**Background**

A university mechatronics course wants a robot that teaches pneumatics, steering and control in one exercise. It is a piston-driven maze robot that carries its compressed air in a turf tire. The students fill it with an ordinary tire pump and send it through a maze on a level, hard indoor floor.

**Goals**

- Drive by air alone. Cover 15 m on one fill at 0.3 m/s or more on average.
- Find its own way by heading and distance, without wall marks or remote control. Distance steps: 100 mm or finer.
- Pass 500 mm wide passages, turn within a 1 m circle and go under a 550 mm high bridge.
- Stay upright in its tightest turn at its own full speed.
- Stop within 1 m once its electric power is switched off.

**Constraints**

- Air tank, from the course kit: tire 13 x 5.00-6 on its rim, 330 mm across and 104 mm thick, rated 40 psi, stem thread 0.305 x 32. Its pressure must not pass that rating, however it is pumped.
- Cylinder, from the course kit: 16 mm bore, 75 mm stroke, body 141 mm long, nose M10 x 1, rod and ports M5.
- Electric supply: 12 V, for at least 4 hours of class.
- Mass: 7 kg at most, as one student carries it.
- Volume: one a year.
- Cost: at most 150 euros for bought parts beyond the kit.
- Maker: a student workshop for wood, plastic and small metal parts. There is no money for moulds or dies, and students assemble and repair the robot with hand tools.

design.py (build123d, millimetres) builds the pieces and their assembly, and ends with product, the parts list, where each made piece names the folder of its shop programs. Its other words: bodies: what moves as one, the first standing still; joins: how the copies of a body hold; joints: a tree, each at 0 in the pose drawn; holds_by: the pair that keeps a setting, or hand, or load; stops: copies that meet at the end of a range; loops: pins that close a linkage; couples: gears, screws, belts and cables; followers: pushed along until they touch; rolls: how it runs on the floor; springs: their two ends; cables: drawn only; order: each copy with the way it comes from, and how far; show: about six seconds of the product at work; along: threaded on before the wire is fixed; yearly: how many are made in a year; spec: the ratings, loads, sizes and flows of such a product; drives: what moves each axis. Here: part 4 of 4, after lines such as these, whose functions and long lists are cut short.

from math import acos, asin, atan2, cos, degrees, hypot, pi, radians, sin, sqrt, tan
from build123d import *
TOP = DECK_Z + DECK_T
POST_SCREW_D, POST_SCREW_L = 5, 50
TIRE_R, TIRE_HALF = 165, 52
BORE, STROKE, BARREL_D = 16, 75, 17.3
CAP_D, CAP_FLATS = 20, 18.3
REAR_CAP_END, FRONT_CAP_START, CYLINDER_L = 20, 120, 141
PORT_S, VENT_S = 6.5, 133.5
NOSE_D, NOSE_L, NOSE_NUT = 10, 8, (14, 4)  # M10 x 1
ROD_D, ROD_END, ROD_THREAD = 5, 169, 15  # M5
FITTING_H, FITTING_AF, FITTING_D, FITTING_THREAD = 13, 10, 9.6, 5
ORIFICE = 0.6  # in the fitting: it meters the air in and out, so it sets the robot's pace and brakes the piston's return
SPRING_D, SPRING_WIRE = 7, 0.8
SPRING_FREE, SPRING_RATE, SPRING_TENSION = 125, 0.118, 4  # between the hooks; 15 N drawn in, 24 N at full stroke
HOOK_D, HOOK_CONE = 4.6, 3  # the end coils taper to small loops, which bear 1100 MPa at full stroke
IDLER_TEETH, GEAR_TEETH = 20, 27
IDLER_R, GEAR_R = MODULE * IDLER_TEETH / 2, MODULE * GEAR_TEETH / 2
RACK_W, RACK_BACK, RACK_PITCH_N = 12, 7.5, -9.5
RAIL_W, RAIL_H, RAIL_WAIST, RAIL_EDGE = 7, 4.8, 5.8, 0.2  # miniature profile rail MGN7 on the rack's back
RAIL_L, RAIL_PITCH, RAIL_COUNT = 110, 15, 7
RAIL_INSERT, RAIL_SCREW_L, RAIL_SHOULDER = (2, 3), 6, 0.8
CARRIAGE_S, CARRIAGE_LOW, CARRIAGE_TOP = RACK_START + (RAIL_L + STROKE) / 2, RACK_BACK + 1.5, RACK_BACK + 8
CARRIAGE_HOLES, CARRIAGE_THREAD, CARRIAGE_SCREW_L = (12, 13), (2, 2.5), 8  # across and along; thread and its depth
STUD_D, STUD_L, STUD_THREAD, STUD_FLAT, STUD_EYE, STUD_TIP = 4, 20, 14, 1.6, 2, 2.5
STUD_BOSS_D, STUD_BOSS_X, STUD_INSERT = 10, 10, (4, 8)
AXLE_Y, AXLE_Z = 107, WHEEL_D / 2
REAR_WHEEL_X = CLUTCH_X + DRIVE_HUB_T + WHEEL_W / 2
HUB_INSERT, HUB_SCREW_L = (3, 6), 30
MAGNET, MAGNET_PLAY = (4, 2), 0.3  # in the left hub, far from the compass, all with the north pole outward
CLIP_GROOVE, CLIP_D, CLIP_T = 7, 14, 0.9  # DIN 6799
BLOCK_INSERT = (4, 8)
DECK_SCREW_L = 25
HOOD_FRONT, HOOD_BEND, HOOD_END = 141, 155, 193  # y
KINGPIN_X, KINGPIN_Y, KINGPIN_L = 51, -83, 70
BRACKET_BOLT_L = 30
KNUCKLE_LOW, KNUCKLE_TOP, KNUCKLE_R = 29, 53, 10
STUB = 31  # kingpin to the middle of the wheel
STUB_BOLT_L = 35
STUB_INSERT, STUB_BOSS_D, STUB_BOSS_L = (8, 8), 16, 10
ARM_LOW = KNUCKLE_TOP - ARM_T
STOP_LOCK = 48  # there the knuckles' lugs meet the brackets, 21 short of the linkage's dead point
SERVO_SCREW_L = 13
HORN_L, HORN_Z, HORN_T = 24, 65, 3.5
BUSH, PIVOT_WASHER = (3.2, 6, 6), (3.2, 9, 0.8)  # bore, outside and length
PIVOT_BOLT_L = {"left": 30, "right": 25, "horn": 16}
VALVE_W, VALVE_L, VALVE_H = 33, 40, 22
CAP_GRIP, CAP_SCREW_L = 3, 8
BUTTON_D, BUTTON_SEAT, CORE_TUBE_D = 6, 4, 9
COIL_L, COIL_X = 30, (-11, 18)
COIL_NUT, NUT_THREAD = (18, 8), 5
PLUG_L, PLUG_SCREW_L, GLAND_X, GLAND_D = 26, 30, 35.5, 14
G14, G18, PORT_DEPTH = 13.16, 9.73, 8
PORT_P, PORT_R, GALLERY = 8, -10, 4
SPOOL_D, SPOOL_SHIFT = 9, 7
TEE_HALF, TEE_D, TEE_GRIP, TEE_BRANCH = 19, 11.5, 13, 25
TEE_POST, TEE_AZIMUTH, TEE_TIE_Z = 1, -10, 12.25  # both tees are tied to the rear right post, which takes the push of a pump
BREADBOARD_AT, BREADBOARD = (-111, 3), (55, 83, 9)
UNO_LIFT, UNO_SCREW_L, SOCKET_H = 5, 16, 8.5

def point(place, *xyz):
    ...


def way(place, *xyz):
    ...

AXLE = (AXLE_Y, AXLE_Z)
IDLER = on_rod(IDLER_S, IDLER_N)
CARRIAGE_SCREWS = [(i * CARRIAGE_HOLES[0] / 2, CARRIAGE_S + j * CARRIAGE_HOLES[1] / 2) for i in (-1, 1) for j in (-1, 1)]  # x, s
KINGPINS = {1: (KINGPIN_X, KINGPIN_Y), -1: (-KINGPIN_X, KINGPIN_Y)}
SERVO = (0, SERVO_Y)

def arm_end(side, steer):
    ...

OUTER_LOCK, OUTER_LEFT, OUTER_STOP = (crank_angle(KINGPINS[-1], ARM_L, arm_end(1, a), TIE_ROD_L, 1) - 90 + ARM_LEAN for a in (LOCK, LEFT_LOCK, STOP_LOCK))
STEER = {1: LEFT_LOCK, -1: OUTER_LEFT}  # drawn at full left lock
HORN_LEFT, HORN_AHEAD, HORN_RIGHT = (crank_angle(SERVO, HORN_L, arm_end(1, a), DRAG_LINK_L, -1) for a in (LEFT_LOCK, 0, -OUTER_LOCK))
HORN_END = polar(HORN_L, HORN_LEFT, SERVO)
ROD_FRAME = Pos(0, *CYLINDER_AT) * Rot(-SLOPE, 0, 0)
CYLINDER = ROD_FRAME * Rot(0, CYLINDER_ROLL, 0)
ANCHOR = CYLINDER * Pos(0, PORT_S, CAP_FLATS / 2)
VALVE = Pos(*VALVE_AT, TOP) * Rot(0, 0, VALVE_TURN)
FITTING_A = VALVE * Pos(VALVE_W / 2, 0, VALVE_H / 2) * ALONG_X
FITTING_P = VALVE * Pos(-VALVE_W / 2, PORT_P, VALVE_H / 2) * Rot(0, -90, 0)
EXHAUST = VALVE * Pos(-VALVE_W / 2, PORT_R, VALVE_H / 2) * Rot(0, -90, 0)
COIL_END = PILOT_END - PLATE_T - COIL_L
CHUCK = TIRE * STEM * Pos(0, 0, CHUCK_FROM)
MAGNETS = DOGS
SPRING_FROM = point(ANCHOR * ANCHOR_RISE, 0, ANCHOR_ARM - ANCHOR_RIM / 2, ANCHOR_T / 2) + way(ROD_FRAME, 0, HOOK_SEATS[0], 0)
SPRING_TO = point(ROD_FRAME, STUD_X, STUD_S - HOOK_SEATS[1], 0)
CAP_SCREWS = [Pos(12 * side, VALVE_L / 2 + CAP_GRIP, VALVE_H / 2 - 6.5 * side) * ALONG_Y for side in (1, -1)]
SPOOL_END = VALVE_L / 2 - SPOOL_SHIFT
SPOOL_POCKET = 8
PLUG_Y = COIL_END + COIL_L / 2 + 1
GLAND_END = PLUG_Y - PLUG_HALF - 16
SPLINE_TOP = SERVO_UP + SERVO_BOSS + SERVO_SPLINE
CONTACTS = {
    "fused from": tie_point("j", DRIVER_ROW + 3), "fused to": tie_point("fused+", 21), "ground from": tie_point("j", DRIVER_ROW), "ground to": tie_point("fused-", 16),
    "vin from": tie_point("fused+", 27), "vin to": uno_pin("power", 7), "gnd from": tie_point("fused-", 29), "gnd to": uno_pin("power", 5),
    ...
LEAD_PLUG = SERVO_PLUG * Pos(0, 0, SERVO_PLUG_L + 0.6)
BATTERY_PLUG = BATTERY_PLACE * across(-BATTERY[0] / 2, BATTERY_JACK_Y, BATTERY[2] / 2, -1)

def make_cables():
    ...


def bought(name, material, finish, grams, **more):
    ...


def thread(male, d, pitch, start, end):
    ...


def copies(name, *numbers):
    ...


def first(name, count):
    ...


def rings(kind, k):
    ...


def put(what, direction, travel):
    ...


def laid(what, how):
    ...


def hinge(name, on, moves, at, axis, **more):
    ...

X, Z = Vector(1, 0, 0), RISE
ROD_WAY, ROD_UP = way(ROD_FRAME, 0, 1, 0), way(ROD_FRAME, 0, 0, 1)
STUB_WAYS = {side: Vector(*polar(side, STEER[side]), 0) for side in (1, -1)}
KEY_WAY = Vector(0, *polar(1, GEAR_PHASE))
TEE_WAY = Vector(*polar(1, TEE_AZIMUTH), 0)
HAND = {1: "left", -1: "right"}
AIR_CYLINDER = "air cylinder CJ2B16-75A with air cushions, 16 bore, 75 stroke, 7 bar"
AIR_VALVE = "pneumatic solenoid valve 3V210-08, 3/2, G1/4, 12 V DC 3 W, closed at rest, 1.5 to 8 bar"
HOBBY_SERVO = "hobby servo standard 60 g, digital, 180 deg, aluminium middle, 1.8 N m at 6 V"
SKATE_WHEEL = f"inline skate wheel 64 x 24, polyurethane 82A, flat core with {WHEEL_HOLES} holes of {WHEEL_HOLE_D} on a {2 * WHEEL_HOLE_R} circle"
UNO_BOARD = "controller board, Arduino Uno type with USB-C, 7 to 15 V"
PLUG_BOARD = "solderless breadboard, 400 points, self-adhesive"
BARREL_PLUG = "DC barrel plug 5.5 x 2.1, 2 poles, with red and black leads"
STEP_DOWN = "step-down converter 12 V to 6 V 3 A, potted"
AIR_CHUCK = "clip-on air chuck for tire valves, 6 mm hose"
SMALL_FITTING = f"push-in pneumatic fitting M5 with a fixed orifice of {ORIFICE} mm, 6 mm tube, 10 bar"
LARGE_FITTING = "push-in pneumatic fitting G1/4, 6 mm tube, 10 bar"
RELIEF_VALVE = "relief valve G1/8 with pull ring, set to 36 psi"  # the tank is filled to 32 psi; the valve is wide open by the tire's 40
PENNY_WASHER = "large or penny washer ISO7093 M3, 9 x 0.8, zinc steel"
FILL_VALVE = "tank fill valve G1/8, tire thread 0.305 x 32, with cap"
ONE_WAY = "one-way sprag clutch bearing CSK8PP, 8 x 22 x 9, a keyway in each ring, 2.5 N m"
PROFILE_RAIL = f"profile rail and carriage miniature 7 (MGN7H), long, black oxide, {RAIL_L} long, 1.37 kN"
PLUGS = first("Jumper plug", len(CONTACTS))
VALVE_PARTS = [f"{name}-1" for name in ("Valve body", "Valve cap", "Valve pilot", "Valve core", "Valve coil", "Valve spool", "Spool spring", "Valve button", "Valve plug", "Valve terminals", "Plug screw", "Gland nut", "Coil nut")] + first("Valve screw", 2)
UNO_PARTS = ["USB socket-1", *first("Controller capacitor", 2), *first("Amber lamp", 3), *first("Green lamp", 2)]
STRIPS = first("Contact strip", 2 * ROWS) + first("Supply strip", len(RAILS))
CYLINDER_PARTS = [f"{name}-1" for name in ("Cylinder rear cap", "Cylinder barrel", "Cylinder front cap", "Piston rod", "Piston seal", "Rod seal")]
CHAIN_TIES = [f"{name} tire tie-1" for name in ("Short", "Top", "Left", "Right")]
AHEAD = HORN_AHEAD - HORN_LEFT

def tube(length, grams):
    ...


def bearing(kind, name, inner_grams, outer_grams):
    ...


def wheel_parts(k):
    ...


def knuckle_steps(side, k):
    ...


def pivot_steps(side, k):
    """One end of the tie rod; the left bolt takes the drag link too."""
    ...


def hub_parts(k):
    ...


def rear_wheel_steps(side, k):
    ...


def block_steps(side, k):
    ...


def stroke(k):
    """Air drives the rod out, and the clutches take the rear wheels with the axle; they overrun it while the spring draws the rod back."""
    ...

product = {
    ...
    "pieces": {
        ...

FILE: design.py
        "Cylinder rear cap": bought(AIR_CYLINDER, "aluminium", "aluminium", 18, threads=[thread(False, 5, 0.8, (0, PORT_S, CAP_FLATS / 2), (0, PORT_S, CAP_FLATS / 2 - 5))]),
        "Cylinder barrel": bought(AIR_CYLINDER, "stainless steel 304", "chrome", 26),
        "Cylinder front cap": bought(AIR_CYLINDER, "aluminium", "aluminium", 18, threads=[thread(True, NOSE_D, 1, (0, CYLINDER_L, 0), (0, CYLINDER_L + NOSE_L, 0))]),
        "Piston rod": bought(AIR_CYLINDER, "stainless steel 304", "chrome", 27, threads=[thread(True, ROD_D, 0.8, (0, ROD_END - ROD_THREAD, 0), (0, ROD_END, 0))]),
        "Piston seal": bought(AIR_CYLINDER, "rubber NBR", "black rubber", 0.2),
        "Rod seal": bought(AIR_CYLINDER, "rubber NBR", "black rubber", 0.05),
        "Nose nut": bought("mounting nut M10 x 1, 14 across flats", "steel", "nickel", 3, threads=[thread(False, NOSE_D, 1, (0, 0, 0), (0, 0, NOSE_NUT[1]))]),
        "Rod nut": {"bought": "ISO4035 M5"},
        "Cylinder fitting": bought(SMALL_FITTING, "brass", "brass", 6, threads=[thread(True, 5, 0.8, (0, 0, 0), (0, 0, -FITTING_THREAD))]),
        "Orange collar": bought(SMALL_FITTING, "acetal (POM)", "#f0581c plastic", 0.2),
        "Return spring": bought(f"extension spring {SPRING_WIRE} x {SPRING_D}, free length {SPRING_FREE}, {SPRING_RATE} N/mm, initial tension {SPRING_TENSION} N, music wire, coned ends with hooks of {HOOK_D}",
                                "spring steel", "zinc steel", 11, flexible=True),
        "Spring stud": bought(f"spring anchor stud M{STUD_D} x {STUD_L} with eye", "stainless steel 303", "stainless steel", 1.5,
                              threads=[thread(True, STUD_D, 0.7, (0, 0, STUD_TIP - STUD_L), (0, 0, STUD_TIP - STUD_L + STUD_THREAD))]),
        "Valve body": bought(AIR_VALVE, "aluminium", "#d8d4c8 paint", 62, threads=[
            thread(False, d, pitch, (side * VALVE_W / 2, y, VALVE_H / 2), (side * (VALVE_W / 2 - PORT_DEPTH), y, VALVE_H / 2))
            for side, y, d, pitch in ((1, 0, G14, 1.337), (-1, PORT_P, G14, 1.337), (-1, PORT_R, G18, 0.907))]
            + [thread(False, 3, 0.5, point(place, 0, 0, -CAP_GRIP), point(place, 0, 0, -CAP_SCREW_L - 1)) for place in CAP_SCREWS]),
        "Valve screw": bought(AIR_VALVE, "steel", "zinc steel", 0.8, threads=[thread(True, 3, 0.5, (0, 0, 0), (0, 0, -CAP_SCREW_L))]),
        "Coil nut": bought(AIR_VALVE, "PA6", "black plastic", 1.5, threads=[thread(False, CORE_TUBE_D, 0.75, (0, 0, 0), (0, 0, COIL_NUT[1]))]),
        "Valve cap": bought(AIR_VALVE, "PA6", "black plastic", 5),
        "Valve pilot": bought(AIR_VALVE, "PA6", "black plastic", 18),
        "Valve core": bought(AIR_VALVE, "stainless steel 430", "stainless steel", 22, threads=[thread(True, CORE_TUBE_D, 0.75, (0, COIL_END, VALVE_H / 2), (0, COIL_END - NUT_THREAD, VALVE_H / 2))]),
        "Valve coil": bought(AIR_VALVE, "PA6 over copper", "black plastic", 56, threads=[thread(False, 3, 0.5, (COIL_X[1], PLUG_Y, VALVE_H / 2), (COIL_X[1] + PLUG_L - PLUG_SCREW_L - 1, PLUG_Y, VALVE_H / 2))]),
        "Valve spool": bought(AIR_VALVE, "aluminium", "aluminium", 3),
        "Spool spring": bought(AIR_VALVE, "stainless steel 304", "stainless steel", 0.3, flexible=True),
        "Valve button": bought(AIR_VALVE, "acetal (POM)", "#1560d8 plastic", 0.2),
        "Valve plug": bought(AIR_VALVE, "PC", "clear", 6, threads=[thread(True, GLAND_D, 1.5, (GLAND_X, GLAND_END + 9, VALVE_H / 2), (GLAND_X, GLAND_END + 4, VALVE_H / 2))]),
        "Valve terminals": bought(AIR_VALVE, "PA6", "#ece4c8 plastic", 7),
        "Plug screw": bought(AIR_VALVE, "steel", "zinc steel", 1.5, threads=[thread(True, 3, 0.5, (0, 0, -PLUG_L), (0, 0, -PLUG_SCREW_L))]),
        "Gland nut": bought(AIR_VALVE, "PA6", "white plastic", 1, threads=[thread(False, GLAND_D, 1.5, (0, 0, 0), (0, 0, 5))]),
        "Valve fitting": bought(LARGE_FITTING, "brass", "nickel", 13, threads=[thread(True, G14, 1.337, (0, 0, 0), (0, 0, -7))]),
        "Black collar": bought(LARGE_FITTING, "acetal (POM)", "black plastic", 0.2),
        "Silencer": bought("sintered bronze silencer G1/8", "sintered bronze", "#d9a566 paint", 8, threads=[thread(True, G18, 0.907, (0, 0, 0), (0, 0, -6))]),
        "Chuck": bought(AIR_CHUCK, "zinc", "zinc steel", 26),
        "Chuck lever": bought(AIR_CHUCK, "PA6", "black plastic", 2),
        "Tee": bought("push-in tee 6 mm with female branch G1/8, 10 bar", "PBT and brass", "black plastic", 17, threads=[thread(False, G18, 0.907, (TEE_BRANCH, 0, 0), (TEE_BRANCH - PORT_DEPTH, 0, 0))]),
        "Relief valve": bought(RELIEF_VALVE, "brass", "brass", 42, threads=[thread(True, G18, 0.907, (0, 0, 0), (0, 0, -6))]),
        "Pull ring": bought(RELIEF_VALVE, "stainless steel 304", "stainless steel", 0.2),
        "Fill valve": bought(FILL_VALVE, "brass", "brass", 11, threads=[thread(True, G18, 0.907, (0, 0, 0), (0, 0, -6))]),
        "Fill cap": bought(FILL_VALVE, "brass", "nickel", 2),
        "Chuck hose": tube(115, 2.2), "Tee tube": tube(43, 0.8), "Supply tube": tube(175, 3.3), "Cylinder tube": tube(340, 6.4),
        "Wheel tread": bought(SKATE_WHEEL, "polyurethane", "black plastic", 40),
        "Wheel core": bought(SKATE_WHEEL, "PA6", "dark grey plastic", 22),
        "Bearing inner ring": {"bought": "BEARING 608"}, "Bearing outer ring": {"bought": "BEARING 608"},
        "Rack rail": bought(PROFILE_RAIL, "bearing steel", "blackened steel", 24),
        "Rack carriage": bought(PROFILE_RAIL, "bearing steel", "blackened steel", 15,
                                threads=[thread(False, CARRIAGE_THREAD[0], 0.4, (*p, CARRIAGE_TOP), (*p, CARRIAGE_TOP - CARRIAGE_THREAD[1])) for p in CARRIAGE_SCREWS]),
        **bearing("Clutch", ONE_WAY, 5, 10),  # both are fitted so that they lock when the axle turns forward
        **bearing("Idler", "flanged ball bearing F688ZZ, 8 x 16 x 5", 1.4, 3),
        **bearing("Kingpin", "flanged ball bearing F695ZZ, 5 x 13 x 4", 0.8, 2),
        # Medium threadlocker goes on each machine thread that has no lock nut; the pipe threads of tees and silencer get sealing tape, the cylinder's fitting thread sealant.
        "Post screw": {"bought": f"WOOD {POST_SCREW_D}x{POST_SCREW_L}"},
        "Mount bolt": {"bought": f"ISO7380 M4x{DECK_SCREW_L}"},
        "Deck screw": {"bought": f"ISO10642 M4x{DECK_SCREW_L}"},
        "Bracket bolt": {"bought": f"ISO7380 M5x{BRACKET_BOLT_L}", "finish": "zinc steel"},
        "Kingpin": {"bought": f"ISO4762 M5x{KINGPIN_L}", "finish": "zinc steel"},
        "Stub axle": {"bought": f"ISO7380 M8x{STUB_BOLT_L}"},  # clamps washers, inner rings and spacer against the insert
        "Horn screw": {"bought": "ISO7380 M3x8"},
        "Stud nut": {"bought": f"ISO4032 M{STUD_D}"},
        "Tapping screw": {"bought": f"TAPPING 2.9x{SERVO_SCREW_L}", "finish": "blackened steel"},
        "Controller screw": {"bought": f"TAPPING 2.9x{UNO_SCREW_L}"},
        "Hub screw": {"bought": f"ISO7380 M{HUB_INSERT[0]}x{HUB_SCREW_L}"},
        "Rail screw": {"bought": f"ISO4762 M{RAIL_INSERT[0]}x{RAIL_SCREW_L}"},
        "Carriage screw": {"bought": f"ISO4762 M{CARRIAGE_THREAD[0]}x{CARRIAGE_SCREW_L}"},
        **{f"{name.title()} pivot bolt": {"bought": f"ISO7380 M3x{length}"} for name, length in PIVOT_BOLT_L.items()},
        "Lock nut M3": {"bought": "ISO10511 M3"}, "Lock nut M4": {"bought": "ISO10511 M4"}, "Nut M5": {"bought": "ISO4032 M5"}, "Axle nut": {"bought": "ISO7040 M8"},
        "Washer M2": {"bought": "ISO7089 M2"}, "Washer M3": {"bought": "ISO7089 M3", "finish": "blackened steel"}, "Washer M4": {"bought": "ISO7089 M4"},
        "Rail insert": {"bought": "INSERT M%dx%d" % RAIL_INSERT}, "Block insert": {"bought": "INSERT M%dx%d" % BLOCK_INSERT},
        "Hub insert": {"bought": "INSERT M%dx%d" % HUB_INSERT}, "Stub insert": {"bought": "INSERT M%dx%d" % STUB_INSERT}, "Stud insert": {"bought": "INSERT M%dx%d" % STUD_INSERT},
        "Shaft clip": {"bought": f"DIN6799 {CLIP_GROOVE}"},
        "Wheel magnet": {"bought": "MAGNET %dx%d" % MAGNET},
        "Gear pin": bought("slotted spring pin ISO 8752 3 x 16, heavy duty, 6.32 kN", "spring steel", "oiled spring steel", 0.5, flexible=True),
        "Clutch key": bought("parallel key DIN6885 A 2 x 2 x 8, steel C45", "steel C45", "bright steel", 0.24),
        "Shim": bought("skate wheel washer 8 x 12 x 1", "steel", "zinc steel", 0.5),
        "Pivot bush": bought("aluminium round spacer M3 x 6, plain, outside 6", "aluminium", "aluminium", 0.33),
        **{name: bought(PENNY_WASHER, "mild steel", "zinc steel", 0.35) for name in ("Pivot washer", "Hub washer")},
        "Lead clip": bought("nylon P-clip 3 mm, 10 wide, M4, black", "PA6", "black plastic", 0.5),
        "Servo case": bought(HOBBY_SERVO, "PA6-GF30", "black plastic", 22),
        "Servo middle": bought(HOBBY_SERVO, "aluminium", "#8c1c1c paint", 29),
        "Servo floor": bought(HOBBY_SERVO, "PA6-GF30", "black plastic", 7),
        "Servo output": bought(HOBBY_SERVO, "brass", "brass", 2, threads=[thread(False, 3, 0.5, (0, 0, SPLINE_TOP), (0, 0, SPLINE_TOP - 6))]),
        "Servo horn": bought("aluminium servo horn, 25-tooth spline, M3 holes", "aluminium", "#8c1c1c paint", 3, threads=[thread(False, 3, 0.5, (HORN_L, 0, 0), (HORN_L, 0, HORN_T))]),
        "Battery": bought("lithium-ion battery pack 12 V 3 Ah, 3 A, with protection, thermistor and rocker switch", "ABS", "black plastic", 190),
        "Battery plug": bought(BARREL_PLUG, "PVC", "black plastic", 2.5),
        "Minus contact": bought(BARREL_PLUG, "brass", "nickel", 0.8), "Plus contact": bought(BARREL_PLUG, "brass", "nickel", 0.4),
        "Converter": bought(STEP_DOWN, "aluminium", "aluminium", 24),
        "Converter cap": bought(STEP_DOWN, "ABS", "black plastic", 1.5),
        "Hook-and-loop pad": bought("self-adhesive hook-and-loop tape 16 wide, cut to 48", "PA6", "black plastic", 0.6),
        "Hook-and-loop coin": bought("self-adhesive hook-and-loop coin 21 mm", "PA6", "white plastic", 0.2),
        "Breadboard": bought(PLUG_BOARD, "ABS", "white plastic", 28),
        "Contact strip": bought(PLUG_BOARD, "phosphor bronze", "nickel", 0.12), "Supply strip": bought(PLUG_BOARD, "phosphor bronze", "nickel", 0.7),
        "Driver header": bought("breadboard header strip, 4 pins at 2.54 mm", "brass", "black plastic", 0.3),
        "Driver socket": bought("board socket JST XH, 2 pins at 2.5 mm, keyed, 3 A", "PA6 and brass", "white plastic", 0.3),
        "Driver plug": bought("crimp plug JST XH, 2 poles, keyed, 3 A", "PA6 and brass", "white plastic", 0.3),
        "Pack socket": bought("board socket JST XH, 3 pins at 2.5 mm, keyed, 3 A", "PA6 and brass", "white plastic", 0.4),
        "Pack plug": bought("crimp plug JST XH, 3 poles, keyed, 3 A", "PA6 and brass", "white plastic", 0.4),
        "Compass": bought("magnetometer module LIS3MDL, I2C, 5 V", "FR4", "#17703c plastic", 1.5),
        "Controller": bought(UNO_BOARD, "FR4", "#15171c plastic", 21),
        "USB socket": bought(UNO_BOARD, "steel", "nickel", 0.7),
        "Controller capacitor": bought(UNO_BOARD, "aluminium", "aluminium", 0.3),
        "Amber lamp": bought(UNO_BOARD, "epoxy", "#ffb01e plastic", 0.02),
        "Green lamp": bought(UNO_BOARD, "epoxy", "#5aff28 plastic", 0.02),
        "Controller spacer": bought("round spacer M3 x 5, bore 3.2, outside 6, nylon", "PA6", "black plastic", 0.1),
        "Jumper plug": bought("jumper wire plug, 1 pin, 2.54 mm", "PA6 and brass", "black plastic", 0.15),
        "Servo plug": bought("servo lead plug, 3 pins, keyed", "PA6", "#b9d8ee plastic", 0.8),
        "Lead plug": bought("servo lead plug, 3 pins, keyed, in shrink sleeve", "PA6", "black plastic", 0.8),
        "Reed switch": bought("reed switch in a moulded tube 4 x 19, normally open, 10 W", "PBT", "black plastic", 0.6),
        "Pocket tool": bought("folding pocket tool 100 mm", "stainless steel 420", "chrome", 60, prop=True),
    },
    "bodies": {
        "frame": ["Lower deck-1"],
        "rod": ["Piston rod-1", "Piston seal-1", *first("Rod nut", 2)],
        "rack": ["Rack-1", "Rack rail-1", *first("Rail insert", RAIL_COUNT), *first("Rail screw", RAIL_COUNT), "Stud insert-1", "Spring stud-1", "Stud nut-1"],
        "idler": ["Idler-1", *first("Idler outer ring", 2)],
        "axle": ["Rear axle-1", "Axle gear-1", "Gear pin-1", *copies("Bearing inner ring", *range(5, 11)), *first("Clutch inner ring", 2), *first("Clutch key", 2),
                 *copies("Wheel spacer", 3, 4, 5, 6), *copies("Shim", 5, 6, 7, 8), *first("Axle nut", 2)],
        **{f"{HAND[side]} rear wheel": [*wheel_parts(k + 2), *copies("Bearing outer ring", 2 * k + 3, 2 * k + 4), f"Drive hub-{k}", f"Clutch outer ring-{k}", f"Clutch key-{k + 2}",
                                        *sum(hub_parts(k), []), *first("Wheel magnet", magnets)] for side, k, magnets in ((1, 1, len(MAGNETS)), (-1, 2, 0))},
        "horn": ["Servo output-1", "Servo horn-1", "Horn screw-1", "Horn pivot bolt-1", "Pivot washer-3", *copies("Pivot bush", 3, 4)],
        "drag link": ["Drag link-1"],
        "tie rod": ["Tie rod-1"],
        **{f"{HAND[side]} knuckle": [f"{HAND[side].title()} knuckle-1", f"Stub insert-{k}", f"Stub axle-{k}", f"Wheel spacer-{k}", f"Shim-{k + 8}",
                                     f"{HAND[side].title()} pivot bolt-1", *copies("Pivot bush", *bushes), *copies("Pivot washer", k, k + 3), f"Lock nut M3-{k}",
                                     *[c for name in ("Kingpin outer ring", "Bearing inner ring", "Shim") for c in copies(name, 2 * k - 1, 2 * k)]]
           for side, k, bushes in ((1, 1, (1, 5)), (-1, 2, (2,)))},
        **{f"{HAND[side]} front wheel": [*wheel_parts(k), *copies("Bearing outer ring", 2 * k - 1, 2 * k)] for side, k in ((1, 1), (-1, 2))},
        "spool": ["Valve spool-1"],
    },
    "joins": [
        *[[name, other, "tie"] for name in CHAIN_TIES[2:] for other in ("Tire-1", "Upper deck-1")],
        *[[a, b, "clamp"] for a, b in zip(CHAIN_TIES, CHAIN_TIES[1:] + CHAIN_TIES[:1])],  # the pawl in each head catches the teeth of the next strap
        ["Valve tie-1", "Valve pilot-1", "tie"], ["Valve tie-1", "Lower deck-1", "tie"],
        ["Battery tie-1", "Battery-1", "tie"], ["Battery tie-1", "Lower deck-1", "tie"],
        *[[f"Tee tie-{k}", other, "tie"] for k, tee in enumerate(copies("Tee", 1, 1, 2, 2), 1) for other in (tee, f"Post-{TEE_POST + 1}")],
        ["Tape band-1", "Post-4", "glue"], ["Tape band-2", "Post-4", "glue"], ["Lead tape-1", "Post-3", "glue"], ["Converter tape-1", "Converter-1", "glue"], ["Converter tape-1", "Servo floor-1", "glue"],
        ["Converter-1", "Lower deck-1", "glue"],  # by double-sided tape
        *[[name, "Lower deck-1", "glue"] for name in (*first("Hook-and-loop pad", 2), "Hook-and-loop coin-1", "Breadboard-1")],  # by their adhesive backs
        *[[name, "Battery-1", "glue"] for name in first("Hook-and-loop pad", 2)],  # each pad is two halves, which part when the battery is lifted
        *[[name, "Drive hub-1", "glue"] for name in first("Wheel magnet", len(MAGNETS))], ["Reed switch-1", "Left axle block-1", "glue"],
        ["Pocket tool-1", "Lower deck-1", "rests"],
        *[[name, "Rack-1", "press"] for name in first("Rail insert", RAIL_COUNT)],
        ["Stud insert-1", "Rack-1", "press"], ["Stub insert-1", "Left knuckle-1", "press"], ["Stub insert-2", "Right knuckle-1", "press"],
        *[[name, f"Drive hub-{k}", "press"] for k in (1, 2) for name in hub_parts(k)[0]],
        *[[f"Block insert-{k}", f"{'Left' if k < 3 else 'Right'} axle block-1", "press"] for k in range(1, 5)],
        # Each pressed outer ring lies against a flange or shoulder; the clutches' rings are keyed. The lower kingpin bearings get retaining compound.
        *[[f"Kingpin outer ring-{k}", f"{'Left' if k < 3 else 'Right'} knuckle-1", "glue" if k % 2 else "press"] for k in range(1, 5)],
        *[[f"Bearing outer ring-{k}", seat, "press"] for k, seat in enumerate([*copies("Wheel core", 1, 1, 2, 2, 3, 3, 4, 4), "Left axle block-1", "Right axle block-1"], 1)],
        *[[f"Clutch outer ring-{k}", f"Drive hub-{k}", "press"] for k in (1, 2)],
        *[[f"Idler outer ring-{k}", "Idler-1", "press"] for k in (1, 2)],
        *[[f"Shaft clip-{k}", "Countershaft-1", "snap"] for k in (1, 2)],
        ["Gear pin-1", "Rear axle-1", "press"],
        *[[name, "Rim-1", "press"] for name in first("Hub bearing", 2)],
        *[[name, "Controller-1", "solder"] for name in UNO_PARTS],
        # Release collars and the valve's button are captive and slide a little
        *[[f"Black collar-{k}", f"Valve fitting-{k}", "press"] for k in (1, 2)], ["Orange collar-1", "Cylinder fitting-1", "press"], ["Valve button-1", "Valve pilot-1", "press"],
        ["Chuck-1", "Inner tube-1", "clamp"],  # its lever squeezes a rubber ring onto the stem and holds the stem's core open
        # Each tube is pushed in by hand, past a seal and a toothed ring that its collar frees
        *[[hose, socket, "press"] for hose, *sockets in (("Chuck hose-1", "Chuck-1", "Tee-2"), ("Tee tube-1", "Tee-1", "Tee-2"), ("Supply tube-1", "Tee-1", "Valve fitting-2"),
                                                       ("Cylinder tube-1", "Valve fitting-1", "Cylinder fitting-1")) for socket in sockets],
        *[[f"{pole} contact-1", "Battery plug-1", "press"] for pole in ("Minus", "Plus")],  # the grip is moulded round them
        *[[name, "Driver board-1", "solder"] for name in (*first("Driver header", 2), "Driver socket-1", "Pack socket-1")],
        # Plugs and pins sit in spring contacts and pull out by hand
        *[[f"{pole} contact-1", "Battery-1", "press"] for pole in ("Minus", "Plus")],
        *[[f"{name} plug-1", f"{name} socket-1", "press"] for name in ("Driver", "Pack")],
        *[[name, "Breadboard-1", "press"] for name in ("Compass-1", *first("Driver header", 2))],
        *[[name, "Controller-1" if at.Z > TOP + BREADBOARD[2] + 1 else "Breadboard-1", "press"] for name, at in zip(PLUGS, CONTACTS.values())],
    ],
    "joints": [
        {"name": "piston", "type": "slide", "on": "frame", "moves": "rod", "at": list(point(ROD_FRAME, 0, CYLINDER_L, 0)), "axis": list(ROD_WAY), "range": [0, STROKE]},
        {"name": "rack", "type": "slide", "on": "frame", "moves": "rack", "at": list(point(ROD_FRAME, 0, CARRIAGE_S, RACK_BACK + RAIL_H / 2)), "axis": list(ROD_WAY), "range": [0, STROKE]},
        hinge("idler", "frame", "idler", (0, *IDLER), X),
        hinge("axle", "frame", "axle", (0, *AXLE), X),
        # Each rear wheel is free forward only: its clutch locks it to the axle on the air stroke, so it rolls evenly and never turns back
        *[hinge(f"{HAND[side]} rear wheel", "axle", f"{HAND[side]} rear wheel", (side * REAR_WHEEL_X, *AXLE), X) for side in (1, -1)],
        hinge("steer", "frame", "horn", (*SERVO, HORN_Z), Z, range=[0, round(HORN_RIGHT - HORN_LEFT, 1)]),  # the controller's limits, lock to lock
        hinge("drag link", "horn", "drag link", (*HORN_END, KNUCKLE_TOP + BUSH[2] / 2), Z),
        *[hinge(f"{HAND[side]} kingpin", "frame", f"{HAND[side]} knuckle", (*KINGPINS[side], AXLE_Z), Z) for side in (1, -1)],
        hinge("tie rod", "left knuckle", "tie rod", (*arm_end(1, STEER[1]), ARM_LOW - BUSH[2] / 2), Z),
        *[hinge(f"{HAND[side]} front wheel", f"{HAND[side]} knuckle", f"{HAND[side]} front wheel", Vector(*KINGPINS[side], AXLE_Z) + STUB_WAYS[side] * STUB, STUB_WAYS[side] * side) for side in (1, -1)],
        {"name": "valve", "type": "slide", "on": "frame", "moves": "spool", "at": list(point(VALVE, 0, 0, VALVE_H / 2)), "axis": list(way(VALVE, 0, 1, 0)), "range": [0, SPOOL_SHIFT], "holds_by": "load"},  # pilot air shifts it
    ],
    "stops": [
        {"joint": "piston", "at": 0, "between": ["Piston rod-1", "Cylinder rear cap-1"]}, {"joint": "piston", "at": STROKE, "between": ["Piston rod-1", "Cylinder front cap-1"]},
        {"joint": "valve", "at": 0, "between": ["Valve spool-1", "Valve pilot-1"]}, {"joint": "valve", "at": SPOOL_SHIFT, "between": ["Valve spool-1", "Valve cap-1"]},
        *[{"joint": f"{HAND[side]} kingpin", "at": round(angle - STEER[side], 1), "between": [f"{HAND[side].title()} knuckle-1", f"{HAND[side].title()} kingpin bracket-1"]}
          for side in (1, -1) for angle in (side * STOP_LOCK, -side * OUTER_STOP)],
    ],
    "loops": [
        {"between": ["drag link", "left knuckle"], "at": [*arm_end(1, STEER[1]), KNUCKLE_TOP + BUSH[2] / 2], "axis": list(Z)},
        {"between": ["tie rod", "right knuckle"], "at": [*arm_end(-1, STEER[-1]), ARM_LOW - BUSH[2] / 2], "axis": list(Z)},
    ],
    "couples": [
        {"follows": "idler", "drive": "rack", "ratio": -degrees(1 / IDLER_R), "between": ["Idler-1", "Rack-1"]},
        {"follows": "axle", "drive": "idler", "ratio": -IDLER_TEETH / GEAR_TEETH, "between": ["Axle gear-1", "Idler-1"]},
    ],
    "followers": [{"joint": "rack", "between": ["Rack-1", "Piston rod-1"], "toward": -1}],  # the rod only pushes; the spring brings rack and rod back
    "springs": [
        {"copy": "Return spring-1", "from": ["frame", list(SPRING_FROM)], "to": ["rack", list(SPRING_TO)]},
        {"copy": "Spool spring-1", "from": ["frame", list(point(VALVE, 0, VALVE_L / 2, VALVE_H / 2))], "to": ["spool", list(point(VALVE, 0, SPOOL_END - SPOOL_POCKET, VALVE_H / 2))]},
    ],
    "rolls": {"along": [0, -1, 0], "wheels": [["left front wheel", "Wheel tread-1"], ["right front wheel", "Wheel tread-2"], ["left rear wheel", "Wheel tread-3"], ["right rear wheel", "Wheel tread-4"]]},
    "drives": [
        {"joint": "piston", "by": ["Cylinder barrel-1", "Piston rod-1"], "rated": 42, "peak": 50, "speed": 250},  # 16 bore at 30 psi and at the relief valve's 36, before spring and seals; air pushes outward only
        {"joint": "steer", "by": ["Servo case-1", "Servo output-1"], "rated": 0.6, "peak": 1.8, "speed": 330},  # a third of stall, and stall, at 6 V
    ],
    # Pack rail, 12 V 3 A: from the pack's protection and rocker switch, by its lead and a keyed three-pole 3 A plug, straight to the driver board's two fuses.
    #   The switch is the stop: without current the valve springs back and vents the cylinder.
    # Converter rail, 12 V, fuse 1.5 A (trips at 3): from the driver board by a keyed two-pole 3 A plug; 1.5 A at the servo's stall.
    # Fused rail, 12 V, fuse 0.5 A (trips at 1, which the breadboard's contacts bear): to the inner supply strips; controller VIN 0.1 A, valve coil 0.25 A.
    # Servo rail, 6 V 3 A: from the converter, by the yellow and black pair and the servo's plugs; servo 2.3 A at stall.
    # Logic rail, 5 V 0.5 A: from the controller, by the outer supply strips; compass 1 mA.
    # Valve coil: D2 -> gate jumper -> the driver's MOSFET and flyback diode -> red and purple pair.
    # Servo: D9 -> grey lead -> its plug. Reed switch: black pair through the deck -> D3 and GND. Compass: green and blue jumpers -> A4 and A5.
    #   The reed switch closes three times a turn of the left rear wheel, once in 67 mm.
    "cables": make_cables(),
    "order": [
        {"put": ["Lower deck-1"]},
        put(first("Post", 4), Z, 20), put(first("Post screw", 4), -Z, 55),
        put(["Servo case-1", "Servo middle-1", "Servo floor-1", "Servo output-1"], Z, 25), put(first("Washer M3", 4), Z, 30), put(first("Tapping screw", 4), Z, 35),
        put("Servo horn-1", -Z, 15), put("Horn screw-1", -Z, 15),
        put("Hook-and-loop coin-1", Z, 10), put(["Converter-1", *first("Converter cap", 2)], Z, 35), put("Converter tape-1", Z, 20),
        put(["Left kingpin bracket-1", "Right kingpin bracket-1"], -Z, 20), put(first("Bracket bolt", 2), -Z, 35), put(first("Nut M5", 2), Z, 20),
        knuckle_steps(1, 1), knuckle_steps(-1, 2),

        {"group": "front axle", "steps": [{"put": ["Tie rod-1"]}, *pivot_steps(1, 1), *pivot_steps(-1, 2), put("Pivot bush-4", Z, 10), put("Pivot bush-3", -Z, 8)]},
        put("@front axle", -Z, 70), put(first("Kingpin", 2), -Z, 75), put(copies("Nut M5", 3, 4), Z, 20), put("Pivot washer-3", -Z, 8), put("Horn pivot bolt-1", -Z, 18),
        {"group": "rack", "steps": [
            {"put": ["Rack-1"]}, put(first("Rail insert", RAIL_COUNT), ROD_UP, 12), put("Stud insert-1", X, 12), put("Spring stud-1", X, 12), put("Stud nut-1", X, 15),
            put("Rack rail-1", ROD_UP, 15), put(first("Rail screw", RAIL_COUNT), ROD_UP, 15),
            put("Rack carriage-1", ROD_WAY, 40),  # run on from the plastic arbor that keeps its balls in
            put("Rack guide-1", ROD_UP, 20), put(first("Washer M2", 4), ROD_UP, 10), put(first("Carriage screw", 4), ROD_UP, 12)]},
        put("@rack", -Z, 60), put(copies("Deck screw", 5, 6), Z, 30), put(copies("Washer M4", 5, 6), -Z, 12), put(copies("Lock nut M4", 5, 6), -Z, 12),
        {"group": "cylinder", "steps": [
            {"put": ["Cylinder mount-1"]}, put(CYLINDER_PARTS, -ROD_WAY, 130), put("Nose nut-1", ROD_WAY, 30), put("Rod nut-1", ROD_WAY, 20), put("Rod nut-2", ROD_WAY, 20),
            put("Spring anchor-1", way(ANCHOR, 0, 0, 1), 10), put(["Cylinder fitting-1", "Orange collar-1"], way(ANCHOR, 0, 0, 1), 20)]},
        {"put": ["@cylinder"], "path": [[15, 0, 0], [0, 0, 70]]},  # the rod's nuts enter the T-slot from the side; the mount is tightened once the rod floats at both ends of the stroke
        put(copies("Washer M4", 7, 8, 9, 10), -Z, 10), put(first("Mount bolt", 4), -Z, 30), put(first("Washer M4", 4), Z, 12), put(first("Lock nut M4", 4), Z, 10),
        laid("Return spring-1", "threaded"),  # hooked into its anchor, stretched, and hooked into the rack's stud
        {"group": "idler", "steps": [{"put": ["Idler-1"]}, put(rings("Idler", 1), -X, 10), put(rings("Idler", 2), X, 10), put("Countershaft-1", X, 80), put(first("Shaft clip", 2), -Z, 15)]},
        block_steps(1, 1), block_steps(-1, 2),
        {"group": "rear axle", "steps": [
            {"put": ["Rear axle-1"]}, put("@left block", X, 70), put("@idler", -X, 150), put("Axle gear-1", -X, 100), put("Gear pin-1", KEY_WAY, 20), put("@right block", -X, 70),
            *rear_wheel_steps(1, 1), *rear_wheel_steps(-1, 2)]},
        put("@rear axle", -ROD_UP, 60), put(first("Deck screw", 4), Z, 30),
        put("Lead clip-1", -Z, 10), put("Washer M3-5", -Z, 10), put("Tapping screw-5", -Z, 20),
        put("Rail hood-1", -Z, 20), put(copies("Washer M3", 6, 7), -Z, 10), put(copies("Tapping screw", 6, 7), -Z, 20),
        {"group": "valve", "steps": [
            {"put": VALVE_PARTS}, put(["Valve fitting-1", "Black collar-1"], way(FITTING_A, 0, 0, 1), 15), put(["Valve fitting-2", "Black collar-2"], way(FITTING_P, 0, 0, 1), 15),
            put("Silencer-1", way(EXHAUST, 0, 0, 1), 15)]},
        put("@valve", Z, 30), laid("Valve tie-1", "tied"),
        put(first("Hook-and-loop pad", 2), Z, 30), put("Battery-1", Z, 30), laid("Battery tie-1", "tied"),
        put(first("Controller spacer", 3), Z, 10), put(["Controller-1", *UNO_PARTS], Z, 30), put(first("Controller screw", 3), Z, 25),
        put(["Breadboard-1", *STRIPS], Z, 20),
        {"group": "driver", "steps": [{"put": ["Driver board-1"]}, put(first("Driver header", 2), -Z, 10), put(["Driver socket-1", "Pack socket-1"], Z, 10)]},
        put(["@driver", "Compass-1"], Z, 15), put(["Driver plug-1", "Pack plug-1"], Z, 15), *[put(name, Z, 25) for name in PLUGS],
        put("Servo plug-1", (0, -1, 0), 30), put("Lead plug-1", way(LEAD_PLUG, 0, 0, 1), 15), laid(["Lead tape-1", *first("Tape band", 2)], "wound"),
        put("Upper deck-1", Z, 20), put(copies("Post screw", 5, 6, 7, 8), Z, 55),
        put(["Tire-1", "Inner tube-1", "Rim-1", *first("Hub bearing", 2)], Z, 30), *[laid(name, "tied") for name in CHAIN_TIES],
        {"put": ["Chuck-1", "Chuck lever-1"], "path": [list(way(CHUCK, 0, 0, 15)), [0, 0, -50], [-200, 0, 0]]},
        {"group": "tees", "steps": [{"put": ["Tee-1"]}, put(["Relief valve-1", "Pull ring-1"], TEE_WAY, 15), put("Tee tube-1", Z, 20), put("Tee-2", Z, 20), put(["Fill valve-1", "Fill cap-1"], TEE_WAY, 15)]},
        put("@tees", TEE_WAY, 30), laid(first("Tee tie", 4), "tied"),
        laid(["Chuck hose-1", "Supply tube-1", "Cylinder tube-1"], "threaded"),  # bent by hand and pushed in at both ends
        put(["Battery plug-1", "Minus contact-1", "Plus contact-1"], way(BATTERY_PLUG, 0, 0, 1), 15), put("Pocket tool-1", Z, 12),
    ],
    "show": [
        {"move": {"steer": AHEAD}, "seconds": 0.7},
        *stroke(0), *stroke(1),
        {"move": {"steer": round(HORN_RIGHT - HORN_LEFT, 1)}, "seconds": 0.6}, {"move": {"steer": 0}, "seconds": 1}, {"move": {"steer": AHEAD}, "seconds": 0.6},
    ],
    "spec": {
        "grams": 5500,
        "size": [2 * TIRE_R, TIRE_R + HOOD_END, None],
        "volts": 12, "watts": 5, "run_hours": 4,
        "work": [{"drive": "piston", "by": "fluid", "out": "axle", "travel": 250, "newtons": 250, "rated": 42}],  # mean of a stroke, after spring and seals: 8 N at the floor
        "loads": [{"in": "Inner tube-1", "bar": 2.8}, {"joint": "piston", "newtons": 55}],  # with the relief valve wide open
        "flows": [{"of": "air", "bar": 2.2, "in": list(point(CHUCK, 0, 0, 5)), "out": list(point(CYLINDER, 0, PORT_S + 5, 0)), "open": {"valve": SPOOL_SHIFT}, "shut": {"valve": 0}, "bore": ORIFICE}],
    },
}
